Warehouses for food and drinks build and break down Euro pallets one layer at a time with a palletising robot. They need a vacuum layer gripper: a tool on the robot's wrist that takes a whole layer, carries it and sets it down square. The goods change from layer to layer: closed cartons, open trays, wrapped packs with gaps between them. Loose goods must be squared up and kept together. Closed cartons should also travel held from above only.

The gripper works indoors, inside an interlocked fence. A layer must stay held if the cell's stop is pressed or the compressed air fails, as long as the blower runs.

The maker is a small builder of special machines in metal. It has no moulds or press tools made for one product, and assembles by hand.

| Item | Target or limit |
|---|---|
| Yearly volume | 30 |
| Layer mass | up to 300 kg |
| Layer size | 1,200 x 800 mm down to 1,100 x 600 mm |
| Height of goods | 50 to 500 mm |
| Squaring force on each side | at least 800 N, adjustable |
| Closed cartons held from above only | 150 kg with twofold reserve |
| Pace | 300 layers an hour |
| Gripper mass | at most 330 kg |
| Plan size in any position | at most 2,300 x 1,800 mm |
| Robot's face to lowest rigid part | at most 1,250 mm |
| Robot flange | ISO 9409-1-200-6-M12 |
| Suction from the cell | 100 mbar below atmosphere, hose 230 mm |
| Other supplies | 400 V, 24 V, fieldbus, air at 6 bar |
| Power on the gripper, without blower | 1,550 W |
| Air temperature | +5 to +40 °C |

The designer's answer:

**Loads from the brief**

- A 300 kg layer weighs 2,943 N. Spread over 1,200 x 800 mm it needs 31 mbar; over 1,100 x 600 mm, 45 mbar. The blower gives 100.
- 300 layers an hour leave 12 s for each, robot travel included.
- A 50 mm layer leaves little height for anything that presses on its sides.

**Design decisions**

**1. Holding both tight cartons and leaky trays.** Cups alone are the first option. A field of 18 x 12 cups with a 55 mm inner lip pulls 216 x 2,376 mm² x 0.01 N/mm² = 5.1 kN. That is only 1.7 times the full layer, and open trays don't seal. A skirted chamber alone holds trays, but always needs the sides closed. I use both: cups in the floor of a vacuum box, and a fabric skirt round it. A valve in the floor adds the skirt's room to the suction. Each cup has a check valve, so cups over gaps shut.

**2. One gripper for 50 mm trays and 500 mm cases.** The side bars must sit near the layer's foot while the cups meet its top, so one has to move. I move the box, which leaves the clamps simple. An air cylinder of 100 mm bore could lift it, but wouldn't hold any chosen height. A 25 x 5 ball screw does, over 280 mm.

- Box and layer weigh 3.9 kN. The servo's 4.8 N m give 2π x 4.8 x 0.9 / 0.005 = 5.4 kN.
- The load puts 3.1 N m on the screw without friction; the brake holds 8 N m.
- Four 35 mm rods in PTFE-lined steel bushes take side loads. The nut floats between rubber pads, so it doesn't fight them.

**3. Keeping the layer's weight out of the clamp beams.** Screw and rods hang from a 25 mm aluminium base plate, bolted directly under a 150 x 5 mm steel column. The servo stands inside that column, with its top in the hollow adapter, and drives the screw through a jaw coupling. A motor beside the column would need a belt and take room from the controls. The beams carry only clamps, controls and casing.

**4. Pressing 785 mm below the slide.** Swinging arms would be cheap in parts, but between layers 800 and 600 mm wide an arm of 785 mm turns its bar by 7°, so that an edge would press on the goods. So each clamp slides straight, on two beams.

- A 50 mm cylinder with a 20 mm rod closes with 1,649 mm² x 0.6 N/mm² = 990 N. A regulator sets less.
- Under an even layer each guide sees 990 x 0.785 / 2 = 389 N m; it is rated at 680. One hard case in front of a foot could put nearly all on one guide, so for such goods the regulator holds the force to 800 N, or 628 N m; at a long bar's end leverage cuts that to 490 N. The off-centre pull also twists the guides sideways, by up to 120 N m each, so this case is to be tested.
- Beams of 50 x 40 x 4 mm steel tube bend to 389 N m / 8.1 cm³ = 48 MPa in the plain section, or 78 MPa under that one case.
- The beams cross on two levels, 60 mm apart. On one level they would be cut at each crossing, with the clamp's moment in the butt welds.
- Frames are slotted 40 x 40 mm aluminium profile, which takes its width from the guides at assembly.

Long-side bars are 984 mm, to pass between end bars that shut to 1,000 mm. End bars are 600 mm, the smallest layer's width.

**5. A light box under 11.7 kN.** That is what 100 mbar puts on a lid of 1,300 x 900 mm. The box is 3 mm aluminium sheet with four channel ribs and six bay ribs. A 12 mm lattice plate spreads the nut's pull over the channels. Rods and screw dip into five closed wells, so they need no sliding seals against the vacuum.

**6. A skirt between two moving things.** Each curtain hangs from a keder rail on the box, passes inside the bar, loops under it and rises to a strip on the clamp's feet. The bar presses the cloth on the goods and makes the seal. Folded pleats close the corners.

**7. Letting go only on command.** Three poppet valves switch suction, vent and skirt. The largest, 196 mm square, sees at most 384 N of suction; its 40 mm cylinder gives 680 N even when pulling. The vent's disc lies on its seat from outside, so the vacuum holds it shut. The poppets' pilot valves are bistable, and a non-return valve keeps the air in their cylinders. The clamps' valves close in their middle position.

**8. Lines to a moving box.** Valve terminal and regulator stay on the frame; a small valve block rides on the box. Only one air tube and one signal cable cross, in rolling loops. Two fabric bellows carry suction and vent air. The servo's two cables rise through 14 mm holes beside its coupling.

**Making, at 30 a year**

- Box, casing and covers: laser-cut and folded 5052 sheet, so shape changes need no tool. The box is TIG-welded airtight before its rims are drilled.
- Beams: sawn tube welded into a cross. Rail seats and sleeves are faced afterwards, because welding moves them.
- Column: welded, then faced and bored for the adapter.
- Base and lattice plates: not welded. The bearing's and rods' seats are cut in one set-up, as are the posts' seats.
- Posts, lantern, bearing housing and adapter: turned.
- Clamp frames: sawn profile with bought brackets.
- Skirt: cut fabric, welded by high frequency; the pleats are set over a simple form.
- Bought: cylinders, guides, ball screw, servo, cups, bellows, valves, sensors and connectors.

**Assembly and service**

1. Weld and face the cross; fit rails, sliders and clamp cylinders.
2. Fit the control tray, then column and base plate with the screw's bearings.
3. Build the box with posts, rods, valves and suction plate; run it up from below and bolt the rods.
4. Lower lantern and servo into the column.
5. Close the casing; fit bellows and collars.
6. Build each clamp on its sliders, legs first.
7. Slide the keder rails onto the finished skirt, screw them to the box and clamp the hems.
8. Fit adapter and hose.

Two top covers open the lift and the controls, and two hatches the box. The skirt changes as one piece, because its hem is slit to pass the feet. A clamp cylinder lifts out of its slotted bridge.

**Check against the brief**

| Target | Verdict |
|---|---|
| 300 kg layer | Met by static working, at 31 to 45 mbar; leakage with real goods to be tested |
| Layer sizes | Met: the bars open to 1,400 x 920 mm and shut to 1,000 x 520 mm |
| Goods 50 to 500 mm | Met on a full layer; the smallest layer at 50 mm is to be tested, as cups then touch the bars; above about 325 mm the bars grip higher, 180 mm above the foot at 500 mm |
| 800 N a side | Met on even layers: 990 N at 6 bar leaves 190 N for friction. Just missed with one hard case at a foot, where the cylinder is held to 800 N before friction; missed with one at a long bar's end, at 490 N. The clamps need stronger guides, uprights and beams, as the full 990 N there puts 990 x 1.62 x 0.785 = 1,260 N m on one guide and twists each sideways by 990 x 0.492 / 2 = 244 N m; their sizes are to be worked out within the 33 kg that the rough sum leaves |
| 150 kg from above, twofold | Met on a full layer, where 5.1 kN is 3.5 times the weight if every cup seals; to be tested on the smallest, which 128 cups cover. With a 46 mm inner lip they would hold 2.1 kN, or 1.4 times, so the lip is 55 mm: 128 x 2,376 mm² x 0.01 N/mm² = 3.0 kN, or 2.1 times, which lets only 4 of them leak; their seal across the cartons' joints, their height, and their lips' spread at 66 mm pitch, which leaves 5 mm between them, are to be checked |
| 300 layers an hour | To be tested; one full stroke of the lift (1.4 s), two of the clamps (1.6 s) and three of the valves (0.6 s) take 3.6 s, but the time to draw the vacuum is open |
| 330 kg | To be checked: 270 kg is specified and a rough sum of the pieces gives 297 kg, but the stronger clamps must keep within the 33 kg that this leaves; the first one is weighed |
| Plan size | Met: 2,078 x 1,598 mm, clamps open, over the rod clevises |
| 1,250 mm height | Met: 1,099 mm |
| Flange, hose, supplies | Met: six holes for M12 on a 200 mm circle with a 125 mm pilot; a 230 mm collar for the hose; one plug for 400 V, 24 V and fieldbus, and a 12 mm tube for air at 6 bar |
| 1,550 W | Met in steady lifting: about 870 W at the motor's shaft at 0.2 m/s, 19 W for the brake and at most 72 W for the controls; short peaks are to be tested |
| Held on stop or air loss | To be tested |
| +5 to +40 °C | To be tested, above all the servo in its closed column |

The model that follows still lacks the stronger clamps; they and the fatigue of the beams' welds hold up its release.

**Weak spots that stay open**

- If the blower stops, the suction goes; there is no reserve tank. The layer could fall on someone who has come in after a stop, so the cell's gate needs a lock that opens from outside only when no layer hangs in the gripper, and from inside at any time, which makes clearing a fault slower. The gripper must not run in a cell without it. The model that follows doesn't include this lock.
- Every grip loads the welds at the beams' sleeves, where 20.2 mm holes leave 4.7 of the plain section's 8.1 cm³. If sleeves and base plate take no share, an even layer puts 389 N m / 4.7 cm³ = 83 MPa there. Such welds stand about 80 MPa for 2 million grips, before any safety factor, and at 300 an hour those take only 6,700 hours. So the beams need thicker walls there, unless a closer sum before release, and then a test, show that sleeves and base plate relieve them enough.
- The uprights bend about 8 mm at the bar under an even layer, and 13 mm under one hard case at a foot.
- The bars leave the corners of a full layer uncovered, by 104 mm along the long sides and 96 mm along the short ones, with the bars' 4 mm end caps counted. A loose pack smaller than that touches no bar, so it isn't shown that such goods keep together: the bars need ends that spring out, or a test must prove that the skirt holds these packs.
- On a small layer only 50 mm high, cups outside the goods touch the bars by 5 mm.

design.py (build123d, millimetres) builds the pieces and their assembly, and ends with product, the parts list, where each made piece names the folder of its shop programs. Its other words: bodies: what moves as one, the first standing still; joins: how the copies of a body hold; joints: a tree, each at 0 in the pose drawn; stops: copies that meet at the end of a range; couples: gears, screws, belts and cables; cables: drawn only; order: each copy with the way it comes from, and how far; show: about six seconds of the product at work; stands: false if it is held, hung or bolted down; mounted: what a wall, door or bench holds; slings: cloth or cord fast to two bodies; part_of: the larger machine; carries: the load of its use; yearly: how many are made in a year; spec: the ratings, loads, sizes and flows of such a product; drives: what moves each axis; tools: tool points with their payload; unit: two parts of one bought reducer or screw. Part 1 of 4:

FILE: design.py
"""Vacuum layer gripper for Euro pallets: suction cups, a skirted vacuum chamber on a servo lift, and four side clamps."""

import math
from collections import defaultdict, namedtuple

from build123d import *


# ---------------------------------------------------------------- sizes. Heights count from the skirt's lowest edge
# Threads
PITCH = {4: 0.7, 5: 0.8, 6: 1, 8: 1.25, 10: 1.5, 12: 1.75, 16: 2}
CLEAR = {4: 4.5, 5: 5.5, 6: 6.6, 8: 9, 10: 11, 12: 13.5, 16: 17.5}
CLINCH_HOLE = {5: 6.4, 6: 8.7}
DOWEL_D, DOWEL_L = 8, 20  # ISO 2338, in reamed holes
EDGE_BREAK, MOUTH = 0.3, 0.5  # on cut edges that a hand meets, and on the mouths of bores
G14, G14_PITCH, G14_CORE = 13.16, 1.337, 11.8  # ISO 228 G1/4
G18, G18_PITCH, G18_CORE = 9.73, 0.907, 8.8  # ISO 228 G1/8

# Clamps. reach: centre to the uprights' inner face when open; z: height of the slide; wall: centre to the box's wall
# loop: how far inside the hem the curtain turns up, and its radii there and at the hem. It is long enough for a shut clamp under the raised chamber
Clamp = namedtuple("Clamp", "reach z wall bar hem hem_screws tail loop loop_radii")
SIDE = Clamp(reach=680, z=910, wall=450, bar=984, hem=1060, hem_screws=(-490, 0, 490), tail=0, loop=20, loop_radii=(20, 10))
END = Clamp(reach=920, z=850, wall=650, bar=600, hem=600, hem_screws=(0,), tail=60, loop=65, loop_radii=(50, 20))
STROKE = 200
PROFILE, PROFILE_R, CORE = 40, 4, 6.8  # slotted profile 40 x 40, series 8
SLOT, SLOT_LIP, SLOT_WIDE, SLOT_DEEP = 8.2, 4.5, 20, 12.5
FRAME_W = 480
UPRIGHT_X = (FRAME_W - PROFILE) / 2
HEAD_Z = 51  # head rails, above and below the slide
HEAD_TOP = HEAD_Z + 1.5 * PROFILE
FOOT_L, FOOT_Z = 220, 125
FOOT_TOP = FOOT_Z + PROFILE / 2
BRACKET_LEG = 8
TAPER_T, TAPER_H, TAPER_L, TAPER_TIP, TAPER_NECK = 8, 150, 120, 32, 22
TAPER_SCREW_Z, TAPER_HOLE = (-53, -30, 30, 53), 8.4
SLIDER_SCREWS = (-70, -18, 25)  # outward from the uprights' inner face
SHOE_DOWELS, TENON_Z, TENON_L, TENON_H = (-105, 6), 66, 14, 4  # dowels and slot tenons pass the clamp's moment
DOWEL_SLOT_L = 10  # the inner dowel lies in a slot, which takes up the scatter of the dowels' distance
CORE_HEAD_D, CORE_THREAD = 14, 32  # the screw through a foot into its upright
CLEVIS_W, CLEVIS_H, CLEVIS_T, CLEVIS_SCREW_X = 80, 142, 8, 27
WEB_T, WEB_H, WEB_TIP = 15, 30, 88
PIN_D, PIN_OUT = 16, 20  # ISO 8140 rod clevis M16 x 1.5
HEM_IN, HEM_W, CARRIER_T, HEM_T = 70, 25, 6, 3

# Frame
BEAM, BEAM_W, BEAM_WALL, BEAM_R, BEAM_Y = 50, 40, 4, 6, 125
BEAM_IN = BEAM_Y - BEAM_W / 2
BEAM_OUT = 72  # past the uprights' inner face
PLATE_T = 8
NOSE_W, NOSE_SCREW_X, NOSE_SCREW_Z, CAP_T = 80, 63, 18, 5
PAD, PAD_T = 60, SIDE.z - END.z - BEAM
RAIL_L, RAIL_H, RAIL_D, RAIL_BACK, RAIL_OUT = 530, 43, 21, 5, 70  # caged-ball guide, size 43
RAIL_HOLES = [RAIL_OUT - 25 - 80 * k for k in range(7)]
STRIP_W, STRIP_T = 25, 10
RAIL_SEAT = BEAM_Y + BEAM_W / 2 + STRIP_T
SLIDER_L, SLIDER_H, SLIDER_MIDDLE = 210, 22, -124
SLIDER_HOLES = [SLIDER_MIDDLE + 80 * k for k in (-1, 0, 1)]
SLIDER_FACE = UPRIGHT_X - PROFILE / 2 - TAPER_T
SHOE_L, SHOE_W, SHOE_T = 270, 40, SLIDER_FACE - RAIL_SEAT - SLIDER_H
STUD_L = 12
CYLINDER_IN = 225  # its front face, inside the uprights
CYLINDER_L, CYLINDER_SQ, CYLINDER_BORE, CYLINDER_SCREWS = 106 + STROKE, 64, 50, 46.5  # ISO 15552, bore 50
CYLINDER_PORTS = ((16, 10), (CYLINDER_L - 16, -10))  # behind the front face, above the axis
ROD_WH, ROD_EXTENSION = 37, 14  # what the rod stands out by the standard, and what is ordered on top
ROD_D, ROD_SHOULDER, ROD_THREAD, FORK_L = 20, ROD_WH + ROD_EXTENSION + STROKE, 32, 64
CYLINDER_NOSE = 29
BRIDGE_H, BRIDGE_END = 70, 36

# Column
BEAM_TOP, SLEEVE_D, SLEEVE_BORE, SLEEVE_L = SIDE.z + BEAM / 2, 20, 10, BEAM + 2
BASE_Z, BASE_T = BEAM_TOP - BEAM + SLEEVE_L, 25
BASE_TOP = BASE_Z + BASE_T
BASE_BOLTS = (-215, -60, 60, 215)  # along the short beams
COLUMN_D, COLUMN_WALL, COLUMN_SHORT, COLUMN_WELD = 150, 5, 5, 4  # the tube ends short of the foot's face, to leave room for the inner weld's leg
FLANGE_D, FLANGE_Z, FLANGE_T, FLANGE_PCD, FLANGE_BOLTS = 240, 1102, 12, 200, 8
COLUMN_FOOT_D, COLUMN_FOOT_PCD, FOOT_SINK_D, FOOT_SINK = 216, 190, 22, 4
ADAPTER_T, ADAPTER_HUB, ADAPTER_BORE, ADAPTER_SPIGOT = 13, 160, 143, 4
COLUMN_L = FLANGE_Z + FLANGE_T - ADAPTER_SPIGOT - COLUMN_WELD - BASE_TOP - COLUMN_SHORT  # in the flange, the inner weld lies under the adapter's spigot
ADAPTER_H, ADAPTER_ROOF, ADAPTER_EYE = 90, 20, 84
ROBOT_FLANGE_D, ROBOT_PCD, ROBOT_PILOT, ROBOT_PILOT_H, ROBOT_DOWEL_D = 250, 200, 125, 5, 12  # ISO 9409-1-200-6-M12

# Casing
SHEET, BEND_R = 3, 3
CASING_X, CASING_Y, CASING_H, CASING_TOP = 725, 475, 270, 978
CASING_END = END.reach - STROKE - 3
EDGE_SCREWS = [s * x for s in (-1, 1) for x in (152, 304, 456, 558, 608)] + [0]
EDGE_DOWN, EDGE_RAIL_H, EDGE_RAIL_T = 251, 20, 10
END_FLANGE, END_SCREW_X, END_SCREW_Y = 32, 699, (90, 440)
POST_ON_SIDE, POST_ON_END = 400, 550
SERVICE_X, SERVICE_L, SERVICE_W, SERVICE_LAP = 275, 290, 360, 20  # covers over the lift and the controls
PORT_X, PORT_Y = 506, 325
COLLAR_D, COLLAR_H, COLLAR_FLANGE_D, COLLAR_FLANGE_T, COLLAR_PCD = 230, 51, 274, 4, 252
BELLOWS_FLANGE_T = 2  # under each collar
COLLAR_Z = CASING_TOP + BELLOWS_FLANGE_T
PLUG_AT, PLUG_SCREWS = (-638, -300), (32, 83)  # heavy-duty connector, size 10 B
INSERT, TERMINAL_BOX, TERMINAL_BOX_WALL = (33, 62, 35), (70, 130, 50), 3  # the supply socket's terminals, and the box round them
AIR_AT, LEAD_AT = (-5, -200), (262, 953)
METER_X, METER_Z, HOLDER_Z, HOLDER_D, HOLDER_T = 360, 838, 890, 106, 5

# Chamber
BOX_X, BOX_Y, BOX_TOP = END.wall, SIDE.wall, 715
BOX_BOTTOM = 443  # behind the skirt
BOX_H = BOX_TOP - BOX_BOTTOM
HATCH, HATCH_Z, HATCH_SCREWS, HATCH_OPEN, GASKET_T, SQUEEZE = 144, 629, 122, 100, 2, 0.3
KEDER_Z, KEDER_SCREW_Z, KEDER_TOP, KEDER_OUT, KEDER_D, KEDER_PITCH, KEDER_SHORT = 500, 515, 526, 7, 10, 100, 8
CLOTH, LOOP_Z, SLIT, PLEAT_LEG, PLEAT_LAP = 1, 52, 64, 80, 20
HEM_CUT = 2  # opens each slit through the hem, so that the skirt goes on and off a finished clamp frame
# Corner pleat: drop from the keder, how far the ear stands out, and how full it is at its root and in its middle. The cloth hangs without wrinkles
PLEAT = [(7.5, 54, 9, 8), (45, 49, 13, 8), (90, 39, 22, 10), (135, 34, 30, 12), (180, 33, 37, 14), (225, 30, 44, 16), (265, 28, 51, 22),
         (305, 33, 56, 36), (345, 48, 57, 42), (385, 64, 57, 28), (420, 78, 55, 15), (455, 86, 52, 10)]
FLOOR_T, FLOOR_PLAY, RIM, RIM_THREAD = 8, 2, 20, 12
FOAM_T, SPACER_RING_D, SPACER_RING_T, BONDED_T = 3, 12, 2, 1  # the rings stop the foam at two thirds
FLOOR_TOP = BOX_BOTTOM + FLOOR_T
RIM_Z = FLOOR_TOP + SPACER_RING_T + RIM / 2
RIM_SCREWS_X, RIM_SCREWS_Y = (-550, -330, -110, 110, 330, 550), (-350, -120, 120, 350)
CUP_PITCH, CUP_COLUMNS, CUP_ROWS, CUP_D, CUP_H = 66, 18, 12, 61, 68
RIB_X, RIB_FLANGE, RIB_BACK = (132, 330), 32, 18
RIB_BOLTS, RIB_SCREWS = (-260, -165, -70, 70, 165, 260), (-264, 0, 264)
BAY_RIB_Y, BAY_RIB_EDGE = (-160, 42, 244), 45  # between the outer ribs and the end walls
LATTICE_X, LATTICE_Y, LATTICE_T = 350, 280, 12
LATTICE_TOP = BOX_TOP + LATTICE_T
WELL_D, WELL_L = 55, BOX_TOP - SHEET - FLOOR_TOP - 7

# Lift
LIFT_UP, LIFT_DOWN, OVERTRAVEL = 50, 250, 10  # to the buffers; the controller's travel ends short of each by the overtravel
GUIDE_X, GUIDE_Y, GUIDE_D, GUIDE_PLAY, BUFFER_T, WASHER_D, WASHER_T = 200, 190, 35, 0.12, 8, 43, 8
ROD_SEAT_D, ROD_SEAT, ROD_BOLT_SINK_D, ROD_BOLT_SINK = 38, 1, 40, 3  # spot faces in the base plate, for a rod and for its bolt
BUSH_D, BUSH_L, BUSH_SPAN = 39, 30, 99  # two wrapped bushes, ISO 3547, in each guide post
BUSH_TOP = BASE_Z - BUFFER_T - LIFT_UP
GUIDE_L = BASE_Z - (BUSH_TOP - BUSH_SPAN - LIFT_DOWN - BUFFER_T)
POST_D, POST_BORE, POST_FOOT_D, POST_FOOT_H, POST_SPIGOT, POST_SPIGOT_H, POST_PCD = 60, 46, 80, 22, 50, 4, 66
GUIDE_POST_H, NUT_POST_D, NUT_POST_H = BUSH_TOP - LATTICE_TOP, 90, 97
NUT_D, NUT_L, NUT_FLANGE_D, NUT_FLANGE_T, NUT_PCD = 40, 50, 62, 10, 51  # ball nut 25 x 5, DIN 69051 form A
NUT_PAD_T, NUT_PAD_SQUEEZE, NUT_FLOAT, NUT_CAP_ROOF, NUT_CAP_PCD = 4, 0.5, 1.5, 8, 77
NUT_SEAT = NUT_PAD_T - NUT_PAD_SQUEEZE
NUT_CAP_H = NUT_FLANGE_T + 2 * NUT_SEAT + NUT_CAP_ROOF
SCREW_D, SCREW_LEAD, SCREW_L, JOURNAL, DRIVE_END = 25, 5, 395, 20, 18
BEARING_D, BEARING_B, BEARING_IN, BASE_BORE = 47, 14, 3, 42  # 7204; so deep in the base plate
BEARING_Z = BASE_Z + BEARING_IN - 2 * BEARING_B
HOUSING_D, HOUSING_LIP, HOUSING_FLANGE_D, HOUSING_FLANGE_T, HOUSING_PCD = 62, 7, 100, 12, 82
COUPLING_Z, COUPLING_D, COUPLING_L, COUPLING_HUB, KEY_L = BASE_Z + 15, 40, 50, 17, 16
LANTERN_D, LANTERN_BORE, LANTERN_H, LANTERN_FLOOR, LANTERN_SPIGOT, LANTERN_SPIGOT_H = 134, 84, 58, 8, 60, 3
MOTOR_SQ, MOTOR_L, MOTOR_FLANGE_T, MOTOR_PILOT, MOTOR_PCD, MOTOR_SHAFT, MOTOR_SHAFT_L = 100, 170, 14, 95, 115, 19, 35  # IEC flange FT115
MOTOR_Z = BASE_TOP + LANTERN_H
CABLE_WAY_D, CABLE_WAY_X, MOTOR_LEADS = 14, MOTOR_PCD / 2, 50  # the motor's two leads leave so far above its face
SWITCH_L, SWITCH_PITCH, SWITCH_GAP, SWITCH_TRIP = 34, 1, 1.5, 8  # each limit switch, M8 x 1, trips so far before its buffer
UPPER_SWITCH = (-GUIDE_X, POST_D / 2 + SWITCH_GAP - GUIDE_Y, BUSH_TOP + LIFT_UP - SWITCH_TRIP)  # on the frame; it sees the post pass
LOWER_SWITCH_H = GUIDE_POST_H - BUSH_SPAN - BUFFER_T - SWITCH_TRIP  # in the post; it sees the rod's washer pass
SWITCH_ANGLE_Y, SWITCH_ANGLE_T, SWITCH_ANGLE_SCREWS = 10, 2, [(s * 9, 22) for s in (-1, 1)]  # from the upper switch's face

# Valves
RISER_D, RISER_TOP, SEAT_Z, SEAT_T = 200, 750, 656, 8
DISC_D, DISC_T, DISC_SEAL_T, DISC_SQUEEZE, VALVE_POST_R, VALVE_POST_L = 214, 6, 5, 1.5, 120, 50
COMPACT_STROKE, COMPACT_WH, VALVE_RESERVE = 40, 7, 0.5  # ISO 21287, bore 40; a seal meets its seat before the piston meets its cover
COMPACT_SQ, COMPACT_L, COMPACT_SCREWS, COMPACT_PORTS = 54, 45 + COMPACT_STROKE, 38, (10, 75)
VALVE_STROKE = COMPACT_STROKE - VALVE_RESERVE
VENT_D, VENT_DISC_D, VENT_HUB = 134, 160, 72
CHAMBER_PORT_Y, CHAMBER_PORT_D, FLAP_W, FLAP_EYE = -4 * CUP_PITCH, 48, 196, 16  # nine ports between the cups, under one flap
BLOCK_X, BLOCK_SCREWS, BLOCK_WINDOW = -231, (44, 116), (24, 100)
BOX_TAP, SKIRT_TAP = (-80, 0), (-CUP_PITCH, CUP_PITCH / 2)  # where the two vacuum sensors read
STRETCH = 0.8  # of a bellows or hose on its tube
CUFF_L, CUFF_T, BELLOWS_FOLDS, BELLOWS_IN, BELLOWS_OUT = 25, 3, 16, 93, 108

# Controls
TRAY_X, TRAY_L, TRAY_W = -280, 210, 300
TRAY_STUDS = [(-x, s * BEAM_Y) for x in (205, 275) for s in (-1, 1)]
TRAY_Z = END.z + BEAM / 2
TERMINAL_X, TERMINAL_SCREWS, TERMINAL_WINDOW = -325, (86, 120), (68, 210)
REGULATOR_X, REGULATOR_SCREWS = -210, 44
EARTH_X, CASING_EARTH, LOOP_Y = -500, (-480, -349), 330
SADDLES_X, SADDLES_Y, LEAD_GRIP_Y, SADDLE_DROP = (-260, -60, 230), -324, -448, 22  # cable holders under the casing's top
MOTOR_LANE_Y, MOTOR_SADDLE_X = -313, -510  # the motor's cables are held under the casing's top and under a short beam
GLANDS = {"casing earth": (12, -49), "power": (20, -22), "encoder": (16, 4), "bus": (16, 27), "frame earth": (12, 49)}  # thread, and place along the terminal box

X, Y, Z = Vector(1, 0, 0), Vector(0, 1, 0), Vector(0, 0, 1)
UP = (Align.CENTER, Align.CENTER, Align.MIN)
DOWN = (Align.CENTER, Align.CENTER, Align.MAX)
SIGNS = [(a, b) for a in (-1, 1) for b in (-1, 1)]

# A drilled hole: where it starts, the way out of the metal, its diameter, its depth, and whether it is tapped, right through or blind
Drilling = namedtuple("Drilling", "at out d depth kind", defaults=["plain"])


# ---------------------------------------------------------------- features that many pieces share
def at(origin, z=Z, x=None):
    return Location(Plane(origin, x_dir=x, z_dir=z))


def ring_of(pcd, count, start=0):
    turns = [math.radians(start + 360 * k / count) for k in range(count)]
    return [(pcd / 2 * math.cos(a), pcd / 2 * math.sin(a)) for a in turns]


def corners(w, h, x=0, y=0):
    return [(x + a * w / 2, y + b * h / 2) for a, b in SIGNS]


def sink(d, depth):
    Cylinder(d / 2, depth, align=DOWN, mode=Mode.SUBTRACT)


def drill(holes):
    """Cuts the holes; under a blind thread the tap drill goes three pitches further."""
    for out, d, depth, kind in dict.fromkeys((tuple(h.out), *h[2:]) for h in holes):
        with Locations(*[at(h.at, out) for h in holes if (tuple(h.out), *h[2:]) == (out, d, depth, kind)]):
            sink(d, depth)
            if kind == "blind":
                sink(d - PITCH[d], depth + 3 * PITCH[d])


def countersink(d):
    """For an ISO 10642 head."""
    Cone(d / 2, 1.12 * d, 0.62 * d, align=DOWN, mode=Mode.SUBTRACT)


def brushed(blank):
    """A sheet piece with its cut edges broken on both faces. Round holes stay square: screws, clinch nuts, grommets and tubes close them."""
    with BuildPart() as piece:
        add(blank)
        normals = defaultdict(list)
        for face in piece.faces():
            for edge in face.edges():
                normals[edge].append(face.normal_at(edge @ 0.5))
        square = [edge for edge, sides in normals.items() if sides[0].dot(sides[-1]) < 0.5]
        across = lambda edge: edge.geom_type == GeomType.LINE and math.isclose(edge.length, SHEET)
        chamfer([edge for edge in square if not across(edge) and not edge.is_closed], EDGE_BREAK)
    return piece.part


def folded(path, t, radius):
    """The section of a sheet whose middle follows path; radius is that of the bends' insides."""
    radii = radius if isinstance(radius, tuple) else (radius,) * (len(path) - 2)
    points = [Vector(p) for p in path]
    normals = [Z.cross(b - a).normalized() for a, b in zip(points, points[1:])]
    mitres = [normals[0], *[(a + b) / (1 + a.dot(b)) for a, b in zip(normals, normals[1:])], normals[-1]]
    lefts = [a.cross(b).Z > 0 for a, b in zip(normals, normals[1:])]
    with BuildSketch() as section:
        with BuildLine():
            for s in (1, -1):
                FilletPolyline([p + m * (s * t / 2) for p, m in zip(points, mitres)], radius=[r + t * (left != (s > 0)) for r, left in zip(radii, lefts)])
            for p, m in ((points[0], mitres[0]), (points[-1], mitres[-1])):
                Line(p + m * (t / 2), p - m * (t / 2))
        make_face()
    return section.sketch


def turned(outline):
    """A body of revolution about Z from (radius, z) corners."""
    with BuildPart() as body:
        with BuildSketch(Plane.XZ):
            Polygon(*outline, align=None)
        revolve(axis=Axis.Z)
    return body.part


def tube(d, wall, length):
    with BuildPart() as body:
        with BuildSketch():
            Circle(d / 2)
            Circle(d / 2 - wall, mode=Mode.SUBTRACT)
        extrude(amount=length)
    return body.part


def flat_bar(length, width, t, holes):
    with BuildPart() as bar:
        Box(length, width, t, align=UP)
        drill(holes)
    return bar.part


# ---------------------------------------------------------------- frame
def beam_holes(clamp):
    """The guide rails go on the -Y side."""
    return [Drilling((s * (clamp.reach + u), -BEAM_W / 2, 0), -Y, CLEAR[8], BEAM_WALL) for s in (-1, 1) for u in RAIL_HOLES]


def sleeve_holes():
    return [Drilling((x, 0, BEAM / 2), Z, SLEEVE_D + 0.2, BEAM) for x in BASE_BOLTS]


def beam(clamp):
    with BuildPart() as body:
        with BuildSketch(Plane.YZ):
            RectangleRounded(BEAM_W, BEAM, BEAM_R)
            RectangleRounded(BEAM_W - 2 * BEAM_WALL, BEAM - 2 * BEAM_WALL, BEAM_R - BEAM_WALL, mode=Mode.SUBTRACT)
        extrude(amount=clamp.reach + BEAM_OUT, both=True)
        drill(beam_holes(clamp))
    return body.part


def make_long_beam():
    return beam(END)


def make_short_beam():
    with BuildPart() as body:
        add(beam(SIDE))
        drill(sleeve_holes())
    return body.part


def make_beam_sleeve():
    """Keeps a base bolt from crushing the beam; its top is faced after welding, and carries the base plate."""
    return tube(SLEEVE_D, (SLEEVE_D - SLEEVE_BORE) / 2, SLEEVE_L)


def strip_holes():
    return [Drilling((u - RAIL_OUT + RAIL_L / 2, 0, STRIP_T), Z, 8, STRIP_T, "tapped") for u in RAIL_HOLES]


def make_nut_strip():
    """A guide rail's seat on the side of a beam, faced and tapped in the welded cross."""
    return flat_bar(RAIL_L, STRIP_W, STRIP_T, strip_holes())


def make_crossing_pad():
    with BuildPart() as pad:
        with BuildSketch():
            RectangleRounded(PAD, PAD, 5)
        extrude(amount=PAD_T)
    return pad.part


def make_cylinder_bridge():
    """Drawn back by the length of its nose, the cylinder lifts out with its rod through the slot."""
    half = [(BEAM_IN, BRIDGE_END / 2), (40, BRIDGE_H / 2), (-40, BRIDGE_H / 2), (-BEAM_IN, BRIDGE_END / 2)]
    with BuildPart() as bridge:
        with BuildSketch():
            Polygon(*half, *[(-x, -y) for x, y in half], align=None)
            Circle(40.5 / 2, mode=Mode.SUBTRACT)  # pilot of the cylinder
            Rectangle(ROD_D + 2, BRIDGE_H, align=(Align.CENTER, Align.MIN), mode=Mode.SUBTRACT)
            with Locations(*corners(CYLINDER_SCREWS, CYLINDER_SCREWS)):
                Circle(CLEAR[8] / 2, mode=Mode.SUBTRACT)
        extrude(amount=PLATE_T)
    return bridge.part


def nose_holes():
    return [Drilling((NOSE_SCREW_X, s * NOSE_SCREW_Z, PLATE_T), Z, 5, PLATE_T, "tapped") for s in (-1, 1)]


def make_beam_nose():
    """Closes a beam and the guide rail beside it."""
    with BuildPart() as nose:
        with BuildSketch():
            with Locations((NOSE_W / 2, 0)):
                RectangleRounded(NOSE_W, BEAM, 3)
        extrude(amount=PLATE_T)
        drill(nose_holes())
    return nose.part


def make_beam_cap():
    with BuildPart() as cap:
        with BuildSketch():
            with Locations((NOSE_W / 2, 0)):
                RectangleRounded(NOSE_W, BEAM, 3)
            with Locations(*[h.at[:2] for h in nose_holes()]):
                Circle(CLEAR[5] / 2, mode=Mode.SUBTRACT)
        extrude(amount=CAP_T)
    return cap.part


GUIDES = corners(2 * GUIDE_X, 2 * GUIDE_Y)
HOUSING_SCREWS = ring_of(HOUSING_PCD, 6, 30)
MOTOR_SCREWS = ring_of(MOTOR_PCD, 4, 45)
CABLE_WAYS = [(s * CABLE_WAY_X, 0) for s in (-1, 1)]
BASE_HOLES = [(s * BEAM_Y, y) for s in (-1, 1) for y in BASE_BOLTS]
COLUMN_SCREWS, COLUMN_DOWELS = ring_of(COLUMN_FOOT_PCD, FLANGE_BOLTS, 180 / FLANGE_BOLTS), ring_of(COLUMN_FOOT_PCD, 2)
FLANGE_HOLES, FLANGE_DOWEL = ring_of(FLANGE_PCD, FLANGE_BOLTS, 180 / FLANGE_BOLTS), (0, FLANGE_PCD / 2)
ROBOT_HOLES, ROBOT_DOWEL = ring_of(ROBOT_PCD, 6, 30), (ROBOT_PCD / 2, 0)
ANGLE_SCREWS = [(UPPER_SWITCH[0] + x, UPPER_SWITCH[1] + y) for x, y in SWITCH_ANGLE_SCREWS]
BASE_CLEARANCES = {CLEAR[8]: BASE_HOLES, CLEAR[10]: COLUMN_SCREWS, CABLE_WAY_D: CABLE_WAYS, CLEAR[16]: GUIDES}


def base_threads():
    return [Drilling((*p, BASE_T), Z, 8, BASE_T, "tapped") for p in HOUSING_SCREWS + MOTOR_SCREWS] + [Drilling((*p, 0), -Z, 5, 12, "blind") for p in ANGLE_SCREWS]


def base_blank(bore):
    quarter = [(150, 70), (GUIDE_X + 35, GUIDE_Y - 60), (GUIDE_X + 35, GUIDE_Y + 45), (100, GUIDE_Y + 45), (70, 115)]
    half = quarter + [(-x, y) for x, y in reversed(quarter)]
    with BuildPart() as plate:
        with BuildSketch() as outline:
            Polygon(*half, *[(-x, -y) for x, y in half], align=None)
            fillet(outline.vertices(), 15)
            Circle(bore / 2, mode=Mode.SUBTRACT)
        extrude(amount=BASE_T)
    return plate.part


def make_base_plate():
    """Joins column and beams, and carries the lift. It isn't welded: the rods' seats and the bearing's are cut in one set-up."""
    with BuildPart() as plate:
        add(base_blank(BASE_BORE))
        drill([Drilling((*p, BASE_T), Z, d, BASE_T) for d, pattern in BASE_CLEARANCES.items() for p in pattern] + base_threads())
        drill([Drilling((*p, 0), -Z, ROD_SEAT_D, ROD_SEAT) for p in GUIDES] + [Drilling((*p, BASE_T), Z, ROD_BOLT_SINK_D, ROD_BOLT_SINK) for p in GUIDES])
        drill([Drilling((*p, 0), -Z, FOOT_SINK_D, FOOT_SINK) for p in COLUMN_SCREWS])
        drill([Drilling((0, 0, 0), -Z, BEARING_D, BEARING_IN), Drilling((0, 0, BASE_T), Z, LANTERN_SPIGOT, LANTERN_SPIGOT_H + 0.5)])  # H7
        drill([Drilling((*p, BASE_T), Z, DOWEL_D, BASE_T) for p in COLUMN_DOWELS])  # H7
    return plate.part


def make_column():
    return tube(COLUMN_D, COLUMN_WALL, COLUMN_L)


def column_ring(d, holes):
    with BuildPart() as ring:
        with BuildSketch():
            Circle(d / 2)
            Circle(COLUMN_D / 2 + 0.1, mode=Mode.SUBTRACT)
        extrude(amount=FLANGE_T)
        drill(holes)
    return ring.part


def column_threads():
    return [Drilling((*p, FLANGE_T), Z, 10, FLANGE_T, "tapped") for p in COLUMN_SCREWS]


def make_column_foot():
    return column_ring(COLUMN_FOOT_D, column_threads() + [Drilling((*p, FLANGE_T), Z, DOWEL_D, FLANGE_T) for p in COLUMN_DOWELS])


def flange_holes():
    return [Drilling((*p, FLANGE_T), Z, CLEAR[10], FLANGE_T) for p in FLANGE_HOLES]


def make_column_flange():
    return column_ring(FLANGE_D, flange_holes() + [Drilling((*FLANGE_DOWEL, FLANGE_T), Z, DOWEL_D, FLANGE_T)])


def adapter_outline():
    rim, hub, bore, spigot, pilot, head = FLANGE_D / 2 + 2, ADAPTER_HUB / 2, ADAPTER_BORE / 2, COLUMN_D / 2 - 0.1, ROBOT_PILOT / 2 - 0.015, ROBOT_FLANGE_D / 2
    roof, top, eye = ADAPTER_H - ADAPTER_ROOF, ADAPTER_H + ROBOT_PILOT_H, ADAPTER_EYE / 2
    return [(eye, roof + MOUTH), (eye + MOUTH, roof), (bore, roof), (bore, MOUTH - ADAPTER_SPIGOT), (bore + MOUTH, -ADAPTER_SPIGOT),
            (spigot - 1, -ADAPTER_SPIGOT), (spigot, 1 - ADAPTER_SPIGOT), (spigot, 0), (rim - 1, 0), (rim, 1),
            (rim, ADAPTER_T - 1), (rim - 1, ADAPTER_T), (hub + 3, ADAPTER_T), (hub + 3, 34), (hub, 37), (hub, roof - 3), (hub + 3, roof), (head - 1, roof), (head, roof + 1),
            (head, ADAPTER_H - 1), (head - 1, ADAPTER_H), (pilot, ADAPTER_H), (pilot, top - 1), (pilot - 1, top), (eye + MOUTH, top), (eye, top - MOUTH)]


def adapter_holes():
    return [Drilling((*p, 0), -Z, CLEAR[10], ADAPTER_T) for p in FLANGE_HOLES] + [Drilling((*p, ADAPTER_H), Z, CLEAR[12], ADAPTER_ROOF) for p in ROBOT_HOLES]


def adapter_dowels():
    return [Drilling((*ROBOT_DOWEL, ADAPTER_H), Z, ROBOT_DOWEL_D, ADAPTER_ROOF), Drilling((*FLANGE_DOWEL, 0), -Z, DOWEL_D, ADAPTER_T)]


def make_robot_adapter():
    """Its top face is ISO 9409-1-200-6-M12; the robot's bolts, with washers, go in from outside, between its two flanges."""
    with BuildPart() as adapter:
        add(turned(adapter_outline()))
        drill(adapter_holes())
        drill(adapter_dowels())  # H7
        for hole in adapter_holes() + adapter_dowels():
            with Locations(at(hole.at, hole.out)):
                Cone(hole.d / 2, hole.d / 2 + MOUTH, MOUTH, align=DOWN, mode=Mode.SUBTRACT)
    return adapter.part


def make_control_tray():
    with BuildPart() as tray:
        with BuildSketch():
            RectangleRounded(TRAY_L, TRAY_W, 8)
            with Locations((TERMINAL_X - TRAY_X, 0)):
                RectangleRounded(*TERMINAL_WINDOW, 4, mode=Mode.SUBTRACT)
                with Locations(*corners(*TERMINAL_SCREWS)):
                    Circle(CLEAR[5] / 2, mode=Mode.SUBTRACT)
            with Locations(*[(REGULATOR_X - TRAY_X, s * REGULATOR_SCREWS / 2) for s in (-1, 1)]):
                Circle(CLEAR[5] / 2, mode=Mode.SUBTRACT)
            with Locations(*[(x - TRAY_X, y) for x, y in TRAY_STUDS]):
                Circle(4, mode=Mode.SUBTRACT)  # clears a weld stud's bead
        extrude(amount=SHEET)
    return tray.part


# ---------------------------------------------------------------- lift
def housing_outline():
    """Z = 0 is the face on the base plate."""
    seat, r, rim, floor = BEARING_D / 2, HOUSING_D / 2, HOUSING_FLANGE_D / 2, BEARING_Z - BASE_Z
    return [(BASE_BORE / 2, floor - HOUSING_LIP), (r - 1, floor - HOUSING_LIP), (r, floor - HOUSING_LIP + 1), (r, -HOUSING_FLANGE_T), (rim - 1, -HOUSING_FLANGE_T), (rim, 1 - HOUSING_FLANGE_T),
            (rim, -1), (rim - 1, 0), (seat + 1, 0), (seat, -1), (seat, floor), (BASE_BORE / 2, floor)]


def housing_holes():
    return [Drilling((*p, 0), Z, CLEAR[8], HOUSING_FLANGE_T) for p in HOUSING_SCREWS]


def make_bearing_housing():
    with BuildPart() as housing:
        add(turned(housing_outline()))
        drill(housing_holes())
    return housing.part


def lantern_outline():
    """Z = 0 lies on the base plate. The spigot centres it on the bearings' axis, and the recess takes the motor's pilot."""
    r, bore, eye, spigot, pilot, top = LANTERN_D / 2, LANTERN_BORE / 2, COUPLING_D / 2 + 3, LANTERN_SPIGOT / 2 - 0.03, MOTOR_PILOT / 2 + 0.02, LANTERN_H
    return [(eye, -LANTERN_SPIGOT_H), (spigot - 0.5, -LANTERN_SPIGOT_H), (spigot, 0.5 - LANTERN_SPIGOT_H), (spigot, 0), (r - 1, 0), (r, 1), (r, top - 1), (r - 1, top),
            (pilot + 0.5, top), (pilot, top - 0.5), (pilot, top - 4), (bore, top - 4), (bore, LANTERN_FLOOR), (eye, LANTERN_FLOOR)]


def lantern_holes():
    return [Drilling((*p, LANTERN_H), Z, d, LANTERN_H) for d, pattern in ((CLEAR[8], MOTOR_SCREWS), (CABLE_WAY_D, CABLE_WAYS)) for p in pattern]


def make_motor_lantern():
    """Stands in the column, and holds the motor in line with the ball screw."""
    with BuildPart() as lantern:
        add(turned(lantern_outline()))
        drill(lantern_holes())
    return lantern.part


GUIDE_THREADS = {16: 32, 10: 25}  # depth at the top and at the foot


def guide_rod_outline():
    """Z = 0 is level with the base plate's underside; the shaft is f7. Its faced end is drawn against its seat, which squares it;
    the bolt's hole has play, so that the rod finds its bearings before it is tightened."""
    r = GUIDE_D / 2
    return [(0, -GUIDE_L), (r - 1, -GUIDE_L), (r, 1 - GUIDE_L), (r, ROD_SEAT - 0.5), (r - 0.5, ROD_SEAT), (0, ROD_SEAT)]


def make_guide_rod():
    with BuildPart() as rod:
        add(turned(guide_rod_outline()))
        drill([Drilling((0, 0, ROD_SEAT), Z, 16, GUIDE_THREADS[16], "blind"), Drilling((0, 0, -GUIDE_L), -Z, 10, GUIDE_THREADS[10], "blind")])
    return rod.part


def rod_washer_outline():
    r, bore = WASHER_D / 2, CLEAR[10] / 2
    return [(bore, 0), (r, 0), (r, WASHER_T - 1), (r - 1, WASHER_T), (11.2, WASHER_T), (bore, WASHER_T - 11.2 + bore)]


def make_rod_washer():
    return turned(rod_washer_outline())


def make_lift_buffer():
    return tube(WASHER_D, (WASHER_D - GUIDE_D + 0.8) / 2, BUFFER_T)  # grips the rod


POST_SCREWS, NUT_CAP_SCREWS, NUT_PINS = ring_of(POST_PCD, 4, 45), ring_of(NUT_CAP_PCD, 6, 30), ring_of(NUT_PCD, 2)
NUT_PIN_D, NUT_PIN_L, NUT_PIN_IN = 5, 28, 12


def post_foot(d, bore):
    """The spigot centres a post in the lattice plate."""
    r, spigot = d / 2, POST_SPIGOT / 2 - 0.03
    return [(bore / 2, -POST_SPIGOT_H), (spigot - 0.5, -POST_SPIGOT_H), (spigot, 0.5 - POST_SPIGOT_H), (spigot, 0), (r - 0.5, 0), (r, 0.5)]


def post_threads():
    return [Drilling((*p, 0), -Z, 6, 15, "blind") for p in POST_SCREWS]


def guide_post_outline():
    """The upper bore is H7, for both bearings; the rod's washer runs in the lower one, and its buffer meets the step."""
    foot, r, seat, top, step = POST_FOOT_D / 2, POST_D / 2, BUSH_D / 2, GUIDE_POST_H, GUIDE_POST_H - BUSH_SPAN
    return [*post_foot(POST_FOOT_D, POST_BORE), (foot, POST_FOOT_H - 0.5), (foot - 0.5, POST_FOOT_H), (r + 2, POST_FOOT_H), (r, POST_FOOT_H + 2), (r, top - 0.5), (r - 0.5, top),
            (seat + 0.5, top), (seat, top - 0.5), (seat, step + 0.5), (seat + 0.5, step), (POST_BORE / 2, step)]


SWITCH_HOLE = Drilling((-POST_D / 2, 0, LOWER_SWITCH_H), -X, 8, (POST_D - POST_BORE) / 2 + 1, "tapped")


def make_guide_post():
    with BuildPart() as post:
        add(turned(guide_post_outline()))
        drill([*post_threads(), SWITCH_HOLE])
    return post.part


def nut_post_outline():
    r, bore, top = NUT_POST_D / 2, NUT_D / 2 + NUT_FLOAT, NUT_POST_H
    return [*post_foot(NUT_POST_D, 2 * bore), (r, top - 0.5), (r - 0.5, top), (bore, top)]


def nut_post_threads():
    return post_threads() + [Drilling((*p, NUT_POST_H), Z, 6, 17, "blind") for p in NUT_CAP_SCREWS]


def make_nut_post():
    with BuildPart() as post:
        add(turned(nut_post_outline()))
        drill(nut_post_threads() + [Drilling((*p, NUT_POST_H), Z, NUT_PIN_D, NUT_PIN_IN) for p in NUT_PINS])
    return post.part


def nut_cap_outline():
    r, room, eye, roof = NUT_POST_D / 2, NUT_FLANGE_D / 2 + NUT_FLOAT, SCREW_D / 2 + 4, NUT_CAP_H - NUT_CAP_ROOF
    return [(eye, roof), (room, roof), (room, 0.5), (room + 0.5, 0), (r - 0.5, 0), (r, 0.5), (r, NUT_CAP_H - 0.5), (r - 0.5, NUT_CAP_H), (eye, NUT_CAP_H)]


def nut_cap_holes():
    return [Drilling((*p, NUT_CAP_H), Z, CLEAR[6], NUT_CAP_H) for p in NUT_CAP_SCREWS]


def make_nut_cap():
    """Shuts the ball nut's flange in between two rubber pads: the nut carries the chamber, but can shift and tilt, so that the rods take all side load."""
    with BuildPart() as cap:
        add(turned(nut_cap_outline()))
        drill(nut_cap_holes())
    return cap.part


def make_nut_pad():
    with BuildPart() as pad:
        with BuildSketch():
            Circle(NUT_FLANGE_D / 2)
            Circle(NUT_D / 2 + 0.5, mode=Mode.SUBTRACT)
            with Locations(*NUT_PINS):
                Circle(NUT_PIN_D / 2 + 0.25, mode=Mode.SUBTRACT)
        extrude(amount=NUT_PAD_T)
    return pad.part


POSTS, TAPS = [*GUIDES, (0, 0)], [BOX_TAP, SKIRT_TAP]
LATTICE_BOLTS = [(s * x, y) for s in (-1, 1) for x in RIB_X for y in RIB_BOLTS]


def block_threads():
    return [Drilling((*p, LATTICE_T), Z, 5, LATTICE_T, "tapped") for p in corners(*BLOCK_SCREWS, BLOCK_X)]


def make_lattice_plate():
    """Spreads the pull of the ball nut over the box's ribs, and keeps the five posts at their distances."""
    with BuildPart() as plate:
        with BuildSketch():
            RectangleRounded(2 * LATTICE_X, 2 * LATTICE_Y, 20)
            with Locations((0, -180), (0, 180)):
                RectangleRounded(190, 140, 20, mode=Mode.SUBTRACT)
            with Locations((-BLOCK_X, 0)):
                RectangleRounded(150, 230, 20, mode=Mode.SUBTRACT)
            with Locations((BLOCK_X, 0)):
                RectangleRounded(*BLOCK_WINDOW, 6, mode=Mode.SUBTRACT)
        extrude(amount=LATTICE_T)
        drill([Drilling((*p, LATTICE_T), Z, POST_SPIGOT, LATTICE_T) for p in POSTS])  # H7
        drill([Drilling((*p, LATTICE_T), Z, CLEAR[8], LATTICE_T) for p in LATTICE_BOLTS])
        drill(block_threads())
        drill([Drilling((*p, LATTICE_T), Z, G14, LATTICE_T, "tapped") for p in TAPS])
        with Locations(*[at((x + a, y + b, 0), -Z) for x, y in POSTS for a, b in POST_SCREWS]):
            sink(CLEAR[6], LATTICE_T)
            countersink(6)
    return plate.part


# ---------------------------------------------------------------- chamber
MAIN_PORT, VENT_PORT = (-PORT_X, PORT_Y), (PORT_X, -PORT_Y)
HATCH_HOLES = [(a * HATCH_SCREWS / 2, b * HATCH_SCREWS / 2) for a in (-1, 0, 1) for b in (-1, 0, 1) if a or b]
INNER_X, INNER_Y = BOX_X - SHEET, BOX_Y - SHEET


def keder_screws(half):
    count = half // KEDER_PITCH
    return [KEDER_PITCH * k for k in range(-count, count + 1)]


def box_shell_blank():
    """Lid and long walls in one; Z = 0 is the top of the lid."""
    y, z = BOX_Y - SHEET / 2, -SHEET / 2
    with BuildPart() as shell:
        with BuildSketch(Plane.YZ):
            add(folded([(-y, -BOX_H), (-y, z), (y, z), (y, -BOX_H)], SHEET, BEND_R))
        extrude(amount=BOX_X, both=True)
        with BuildSketch():
            with Locations(MAIN_PORT, VENT_PORT):
                Circle(RISER_D / 2 + 0.1)
            with Locations(*POSTS):
                Circle(WELL_D / 2 - SHEET)
            with Locations(*LATTICE_BOLTS, *TAPS):
                Circle(CLEAR[8] / 2)
            with Locations((BLOCK_X, 0)):
                RectangleRounded(*BLOCK_WINDOW, 6)
        extrude(amount=-SHEET, mode=Mode.SUBTRACT)
        with BuildSketch(Plane.XZ):
            with Locations((0, HATCH_Z - BOX_TOP)):
                RectangleRounded(HATCH_OPEN, HATCH_OPEN, 10)
                with Locations(*HATCH_HOLES):
                    Circle(CLINCH_HOLE[5] / 2)
            with Locations(*[(x, KEDER_SCREW_Z - BOX_TOP) for x in keder_screws(BOX_X)]):
                Circle(CLINCH_HOLE[5] / 2)
        extrude(amount=BOX_Y, both=True, mode=Mode.SUBTRACT)
    return shell.part


def make_box_shell():
    return brushed(box_shell_blank())


def make_box_end():
    """Y = 0 is its lower edge."""
    with BuildPart() as wall:
        with BuildSketch() as outline:
            Rectangle(2 * INNER_Y, BOX_H - SHEET, align=(Align.CENTER, Align.MIN))
            fillet(outline.vertices().group_by(Axis.Y)[-1], BEND_R + 0.5)
            with Locations(*[(y, KEDER_SCREW_Z - BOX_BOTTOM) for y in keder_screws(BOX_Y)]):
                Circle(CLINCH_HOLE[5] / 2, mode=Mode.SUBTRACT)
        extrude(amount=SHEET)
    return wall.part


RIB_H = BOX_TOP - SHEET - FLOOR_TOP


def rib_holes():
    return [Drilling((0, y, RIB_H), Z, CLEAR[8], SHEET) for y in RIB_BOLTS] + [Drilling((0, y, 0), -Z, CLINCH_HOLE[6], SHEET) for y in RIB_SCREWS]


def rib_blank():
    back, tip, t = RIB_BACK - SHEET / 2, RIB_BACK - RIB_FLANGE, SHEET / 2
    with BuildPart() as rib:
        with BuildSketch(Plane.XZ):
            add(folded([(tip, t), (back, t), (back, RIB_H - t), (tip, RIB_H - t)], SHEET, BEND_R))
        extrude(amount=INNER_Y - RIM - 3, both=True)
        with BuildSketch(Plane.YZ.offset(RIB_BACK)):
            with Locations((0, RIM + 6)):
                Rectangle(2 * INNER_Y, RIB_H - RIM - 18, align=(Align.CENTER, Align.MIN))
        extrude(amount=-SHEET)
        with BuildSketch(Plane.YZ.offset(RIB_BACK)):
            with Locations(*[(y, RIB_H / 2) for y in (-280, 0, 280)]):
                RectangleRounded(200, RIB_H - 80, 40)
        extrude(amount=-SHEET, mode=Mode.SUBTRACT)
    return rib.part


def make_box_rib():
    """A channel across the box; its flanges carry the lattice plate's bolts and the suction plate's screws."""
    with BuildPart() as rib:
        add(rib_blank())
        drill(rib_holes())
    return rib.part


BAY_L, BAY_H = INNER_X - RIB_X[-1] - RIB_BACK, BOX_TOP - SHEET - RIM_Z - RIM / 2 - 4


def make_bay_rib():
    """Stiffens the lid and an end wall: no panel between two of them bends to more than 21 MPa at 100 mbar."""
    with BuildPart() as rib:
        with BuildSketch() as outline:
            Rectangle(BAY_L, BAY_H)
            chamfer(outline.vertices(), 6)
            RectangleRounded(BAY_L - 2 * BAY_RIB_EDGE, BAY_H - 2 * BAY_RIB_EDGE, 40, mode=Mode.SUBTRACT)
        extrude(amount=SHEET)
    return rib.part


def make_well():
    """Keeps a guide rod or the ball screw out of the vacuum."""
    return tube(WELL_D, SHEET, WELL_L)


def make_well_bottom():
    with BuildPart() as disc:
        Cylinder(WELL_D / 2, SHEET, align=UP)
    return disc.part


LONG_RIM, SHORT_RIM = 2 * INNER_X, 2 * (INNER_Y - RIM)


def rim_holes(screws):
    """All are blind, so that none leads into the box."""
    return [Drilling((x, 0, 0), -Z, 6, RIM_THREAD, "blind") for x in screws]


def make_long_rim():
    return flat_bar(LONG_RIM, RIM, RIM, rim_holes(RIM_SCREWS_X))


def make_short_rim():
    return flat_bar(SHORT_RIM, RIM, RIM, rim_holes(RIM_SCREWS_Y))


RIM_SCREWS = [(x, s * (INNER_Y - RIM / 2)) for s in (-1, 1) for x in RIM_SCREWS_X] + [(s * (INNER_X - RIM / 2), y) for s in (-1, 1) for y in RIM_SCREWS_Y]
FIELD_SCREWS = [(s * x, y) for s in (-1, 1) for x in RIB_X for y in RIB_SCREWS]
CUPS = [(CUP_PITCH * (i - (CUP_COLUMNS - 1) / 2), CUP_PITCH * (j - (CUP_ROWS - 1) / 2)) for j in range(CUP_ROWS) for i in range(CUP_COLUMNS)]
VALVE_POSTS = ring_of(2 * VALVE_POST_R, 3, 90)
CHAMBER_POSTS = [(x, y + CHAMBER_PORT_Y) for x, y in VALVE_POSTS]


def make_plate_gasket():
    with BuildPart() as gasket:
        with BuildSketch():
            Rectangle(2 * INNER_X, 2 * INNER_Y)
            RectangleRounded(2 * (INNER_X - RIM), 2 * (INNER_Y - RIM), 2, mode=Mode.SUBTRACT)
            with Locations(*RIM_SCREWS):
                Circle(SPACER_RING_D / 2 + 0.25, mode=Mode.SUBTRACT)
        extrude(amount=FOAM_T)
    return gasket.part


def grille(d, hub, spoke, count):
    """The openings of a round port with spokes that keep hands and litter out."""
    with BuildSketch() as openings:
        Circle(d / 2)
        Circle(hub / 2, mode=Mode.SUBTRACT)
        with PolarLocations(d / 2, count):
            Rectangle(d, spoke, mode=Mode.SUBTRACT)
    return openings.sketch


def floor_holes():
    return [Drilling((*p, FLOOR_T), Z, CLEAR[6], FLOOR_T) for p in RIM_SCREWS + FIELD_SCREWS] + [Drilling((*p, FLOOR_T), Z, 6, FLOOR_T, "tapped") for p in CHAMBER_POSTS]


def make_suction_plate():
    with BuildPart() as plate:
        with BuildSketch():
            RectangleRounded(2 * (INNER_X - FLOOR_PLAY), 2 * (INNER_Y - FLOOR_PLAY), 5)
            with Locations((0, CHAMBER_PORT_Y)), GridLocations(CUP_PITCH, CUP_PITCH, 3, 3):
                Circle(CHAMBER_PORT_D / 2, mode=Mode.SUBTRACT)
        extrude(amount=FLOOR_T)
        drill([Drilling((*p, FLOOR_T), Z, G14, FLOOR_T, "tapped") for p in CUPS] + [Drilling((*SKIRT_TAP, FLOOR_T), Z, G18, FLOOR_T, "tapped")])
        drill(floor_holes())
    return plate.part


def hatch_outline():
    with BuildSketch() as outline:
        RectangleRounded(HATCH, HATCH, 11)
        with Locations(*HATCH_HOLES):
            Circle(CLEAR[5] / 2, mode=Mode.SUBTRACT)
    return outline.sketch


def make_inspection_cover():
    with BuildPart() as cover:
        extrude(hatch_outline(), SHEET)
    return cover.part


def make_cover_gasket():
    with BuildPart() as gasket:
        with BuildSketch():
            add(hatch_outline())
            RectangleRounded(HATCH_OPEN, HATCH_OPEN, 10, mode=Mode.SUBTRACT)
        extrude(amount=GASKET_T)
    return gasket.part


# ---------------------------------------------------------------- valves and ducts
RISER_L = RISER_TOP - SEAT_Z - SEAT_T


def make_riser():
    return tube(RISER_D, SHEET, RISER_L)


def seat_holes():
    return [Drilling((*p, SEAT_T), Z, 6, SEAT_T, "tapped") for p in VALVE_POSTS]


def make_valve_seat():
    with BuildPart() as seat:
        with BuildSketch() as outline:
            Circle(DISC_D / 2 + 3)
            with PolarLocations(VALVE_POST_R - 10, 3, 90):
                SlotCenterToCenter(20, 24)
            Circle(RISER_D / 2 - SHEET - 4, mode=Mode.SUBTRACT)
        extrude(amount=SEAT_T)
        drill(seat_holes())
    return seat.part


def make_valve_disc():
    with BuildPart() as disc:
        Cylinder(DISC_D / 2, DISC_T, align=UP)
        Hole(CLEAR[8] / 2)
    return disc.part


def make_disc_seal():
    return tube(DISC_D, 28, DISC_SEAL_T)


CYLINDER_HOLES = corners(COMPACT_SCREWS, COMPACT_SCREWS)


def make_vent_seat():
    """The vent's cylinder hangs under its hub."""
    with BuildPart() as seat:
        with BuildSketch():
            Circle(RISER_D / 2 + 5)
            add(grille(VENT_D, VENT_HUB, 10, 4), mode=Mode.SUBTRACT)
            Circle(7, mode=Mode.SUBTRACT)
        extrude(amount=SEAT_T)
        with Locations(*[(*p, SEAT_T) for p in CYLINDER_HOLES]):
            sink(CLEAR[6], SEAT_T)
            countersink(6)
    return seat.part


def make_vent_disc():
    """Lies on its seat from outside the box, so that the vacuum and its own weight keep it shut without compressed air."""
    return tube(VENT_DISC_D, (VENT_DISC_D - CLEAR[8]) / 2, DISC_T)


def make_vent_seal():
    return tube(VENT_DISC_D, (VENT_DISC_D - VENT_D) / 2 + 8, DISC_SEAL_T)

def flap_outline(middle):
    """It covers the nine ports, and leaves the sixteen cups round them open to the box."""
    with BuildSketch() as outline:
        Rectangle(FLAP_W, FLAP_W)
        with GridLocations(CUP_PITCH, CUP_PITCH, 4, 4):
            Circle(FLAP_EYE / 2, mode=Mode.SUBTRACT)
        Circle(middle / 2, mode=Mode.SUBTRACT)
    return outline.sketch


def make_chamber_flap():
    """Its three eyes ride on the valve's posts, and keep it from turning."""
    with BuildPart() as flap:
        with BuildSketch():
            add(flap_outline(CLEAR[8]))
            with PolarLocations(VALVE_POST_R - 10, 3, 90):
                SlotCenterToCenter(20, 24)
            with Locations(*VALVE_POSTS):
                Circle(6.25, mode=Mode.SUBTRACT)
        extrude(amount=DISC_T)
    return flap.part


def make_flap_seal():
    with BuildPart() as seal:
        extrude(flap_outline(20), DISC_SEAL_T)
    return seal.part


def make_valve_spider():
    """Holds the valve's cylinder on three posts."""
    with BuildPart() as spider:
        with BuildSketch():
            Circle(42)
            with PolarLocations(VALVE_POST_R / 2, 3, 90):
                SlotCenterToCenter(VALVE_POST_R, 26)
            Circle(7, mode=Mode.SUBTRACT)
            with Locations(*VALVE_POSTS):
                Circle(CLEAR[6] / 2, mode=Mode.SUBTRACT)
        extrude(amount=DISC_T)
        with Locations(*[(*p, DISC_T) for p in CYLINDER_HOLES]):
            sink(CLEAR[6], DISC_T)
            countersink(6)
    return spider.part


COLLAR_SCREWS = ring_of(COLLAR_PCD, 6)


def make_collar():
    return tube(COLLAR_D, SHEET, COLLAR_H)


def make_collar_flange():
    with BuildPart() as flange:
        with BuildSketch():
            Circle(COLLAR_FLANGE_D / 2)
            add(grille(RISER_D - 2 * SHEET, 40, 5, 12), mode=Mode.SUBTRACT)
            with Locations(*COLLAR_SCREWS):
                Circle(CLEAR[6] / 2, mode=Mode.SUBTRACT)
        extrude(amount=COLLAR_FLANGE_T)
    return flange.part


# ---------------------------------------------------------------- casing
CASING_POSTS = [(s * BEAM_Y, -POST_ON_SIDE) for s in (-1, 1)] + [(s * POST_ON_END, -BEAM_Y) for s in (-1, 1)]
CASING_END_SCREWS = [(s * END_SCREW_X, -y) for s in (-1, 1) for y in END_SCREW_Y]
GROMMET_HOLE, LEAD_HOLE, STUD_HOLE = 34, 12, 6  # the display's M8 plug passes the lead's hole
SERVICE_HOLES = [(a * (SERVICE_L - SERVICE_LAP) / 2, b * (SERVICE_W - SERVICE_LAP) / 6) for a in (-1, 1) for b in (-3, -1, 1, 3)]
SERVICE_SCREWS = [(s * SERVICE_X + x, y) for s in (-1, 1) for x, y in SERVICE_HOLES if y < 0]  # in one half of the casing


def slide_windows(height):
    """Openings for a clamp's two beams with their guides, its tapered plates and its piston rod."""
    with BuildSketch() as windows:
        with Locations((0, height)):
            RectangleRounded(CYLINDER_SQ, CYLINDER_SQ, 8)  # a key reaches the cylinder's screws here
            for s in (-1, 1):
                with Locations((s * (BEAM_IN + 50), 0)):
                    RectangleRounded(106, BEAM + 6, 3)
                with Locations((s * (SLIDER_FACE + TAPER_T / 2), 0)):
                    Rectangle(TAPER_T + 6, TAPER_H + 8)
    return windows.sketch


def casing_half():
    """Half of the top with one long side; Z = 0 is the top."""
    y, z = SHEET / 2 - CASING_Y, -SHEET / 2
    with BuildPart() as half:
        with BuildSketch(Plane.YZ):
            add(folded([(-0.25, z), (y, z), (y, -CASING_H)], SHEET, BEND_R))
        extrude(amount=CASING_X, both=True)
        with BuildSketch():
            Circle(COLUMN_D / 2 + 8)  # clears the weld of the column's foot
            with Locations(*CASING_POSTS, *CASING_END_SCREWS):
                Circle(CLEAR[6] / 2)
            with Locations((-SERVICE_X, 0), (SERVICE_X, 0)):
                RectangleRounded(SERVICE_L - 2 * SERVICE_LAP, SERVICE_W - 2 * SERVICE_LAP, 15)
            with Locations(*SERVICE_SCREWS):
                Circle(CLINCH_HOLE[5] / 2)
            with Locations(VENT_PORT):
                Circle(BELLOWS_OUT + 2 * CUFF_T)
                with Locations(*COLLAR_SCREWS):
                    Circle(CLINCH_HOLE[6] / 2)
        extrude(amount=-SHEET, mode=Mode.SUBTRACT)
        with BuildSketch(Plane.XZ.offset(CASING_Y)):
            add(slide_windows(SIDE.z - CASING_TOP))
            with Locations(*[(x, -EDGE_DOWN) for x in EDGE_SCREWS]):
                Circle(CLEAR[8] / 2)
        extrude(amount=-50, mode=Mode.SUBTRACT)
    return half.part


def make_rear_casing():
    return brushed(casing_half())


def front_casing_blank():
    with BuildPart() as half:
        add(casing_half())
        with BuildSketch():
            with Locations(PLUG_AT):
                RectangleRounded(35, 66, 3)
                with Locations(*corners(*PLUG_SCREWS)):
                    Circle(CLEAR[4] / 2)
            with Locations(AIR_AT):
                Circle(GROMMET_HOLE / 2)
            with Locations(CASING_EARTH, (MOTOR_SADDLE_X, MOTOR_LANE_Y)):
                Circle(STUD_HOLE / 2)
        extrude(amount=-SHEET, mode=Mode.SUBTRACT)
        drill([Drilling((x, -CASING_Y, z - CASING_TOP), -Y, d, SHEET) for x, z, d in ((METER_X, HOLDER_Z, CLEAR[6]), (*LEAD_AT, LEAD_HOLE))])
    return half.part


def make_front_casing():
    return brushed(front_casing_blank())


def service_cover_blank():
    with BuildPart() as cover:
        with BuildSketch():
            RectangleRounded(SERVICE_L, SERVICE_W, 10)
            with Locations(*SERVICE_HOLES):
                Circle(3, mode=Mode.SUBTRACT)
        extrude(amount=SHEET)
    return cover.part


def make_service_cover():
    return brushed(service_cover_blank())


EDGE_RAIL_Y = CASING_Y - SHEET - EDGE_RAIL_T / 2
EDGE_RAIL_L = 2 * (CASING_END - SHEET)


def casing_end_blank():
    """Its face looks to -Y; Z = 0 is the top of the casing."""
    t, top, wide = SHEET / 2, -1.5 * SHEET, CASING_Y - SHEET - 0.5
    with BuildPart() as end:
        with BuildSketch(Plane.YZ):
            add(folded([(END_FLANGE, top), (t, top), (t, -CASING_H)], SHEET, BEND_R))
        extrude(amount=wide, both=True)
        with BuildSketch(Plane.XZ):
            with Locations((-wide, 0), (wide, 0)):
                Rectangle(2 * BEND_R, 4 * SHEET, align=(Align.CENTER, Align.MAX))  # clears the bend of the long side
        extrude(amount=-END_FLANGE, mode=Mode.SUBTRACT)
        with BuildSketch(Plane.XZ):
            add(slide_windows(END.z - CASING_TOP))
            with Locations(*[(s * EDGE_RAIL_Y, -EDGE_DOWN) for s in (-1, 1)]):
                Circle(CLEAR[4] / 2)
        extrude(amount=-SHEET, mode=Mode.SUBTRACT)
        drill([Drilling((s * y, CASING_END - END_SCREW_X, -SHEET), Z, CLINCH_HOLE[6], SHEET) for s in (-1, 1) for y in END_SCREW_Y])
    return end.part


def make_casing_end():
    return brushed(casing_end_blank())


def edge_rail_holes():
    return ([Drilling((x, 0, EDGE_RAIL_T), Z, 8, EDGE_RAIL_T, "tapped") for x in EDGE_SCREWS]
            + [Drilling((s * EDGE_RAIL_L / 2, 0, EDGE_RAIL_T / 2), X * s, 4, 11, "blind") for s in (-1, 1)])


def make_edge_rail():
    return flat_bar(EDGE_RAIL_L, EDGE_RAIL_H, EDGE_RAIL_T, edge_rail_holes())


def make_meter_pad():
    return tube(HOLDER_D, (HOLDER_D - CLEAR[6]) / 2, HOLDER_T)


def make_meter_holder():
    return tube(HOLDER_D - 12, (HOLDER_D - 12 - CLEAR[6]) / 2, SHEET)


# ---------------------------------------------------------------- clamp frames
def profile_section():
    half, floor = PROFILE / 2, PROFILE / 2 - SLOT_DEEP
    slot = [(SLOT / 2, half), (SLOT / 2, half - SLOT_LIP), (SLOT_WIDE / 2, half - SLOT_LIP), (SLOT_WIDE / 2, floor + 4.5), (SLOT_WIDE / 2 - 4.5, floor)]
    with BuildSketch() as section:
        RectangleRounded(PROFILE, PROFILE, PROFILE_R)
        with PolarLocations(0, 4):
            Polygon(*[(-x, y) for x, y in slot], *reversed(slot), align=None, mode=Mode.SUBTRACT)
        with GridLocations(29.6, 29.6, 2, 2):
            Circle(3.1, mode=Mode.SUBTRACT)
        Circle(CORE / 2, mode=Mode.SUBTRACT)
    return section.sketch


def profile(length):
    with BuildPart() as bar:
        extrude(profile_section(), length)
    return bar.part


def upright_length(clamp):
    return clamp.z + HEAD_TOP - FOOT_TOP


FOOT_RAIL_L = FRAME_W - 2 * PROFILE
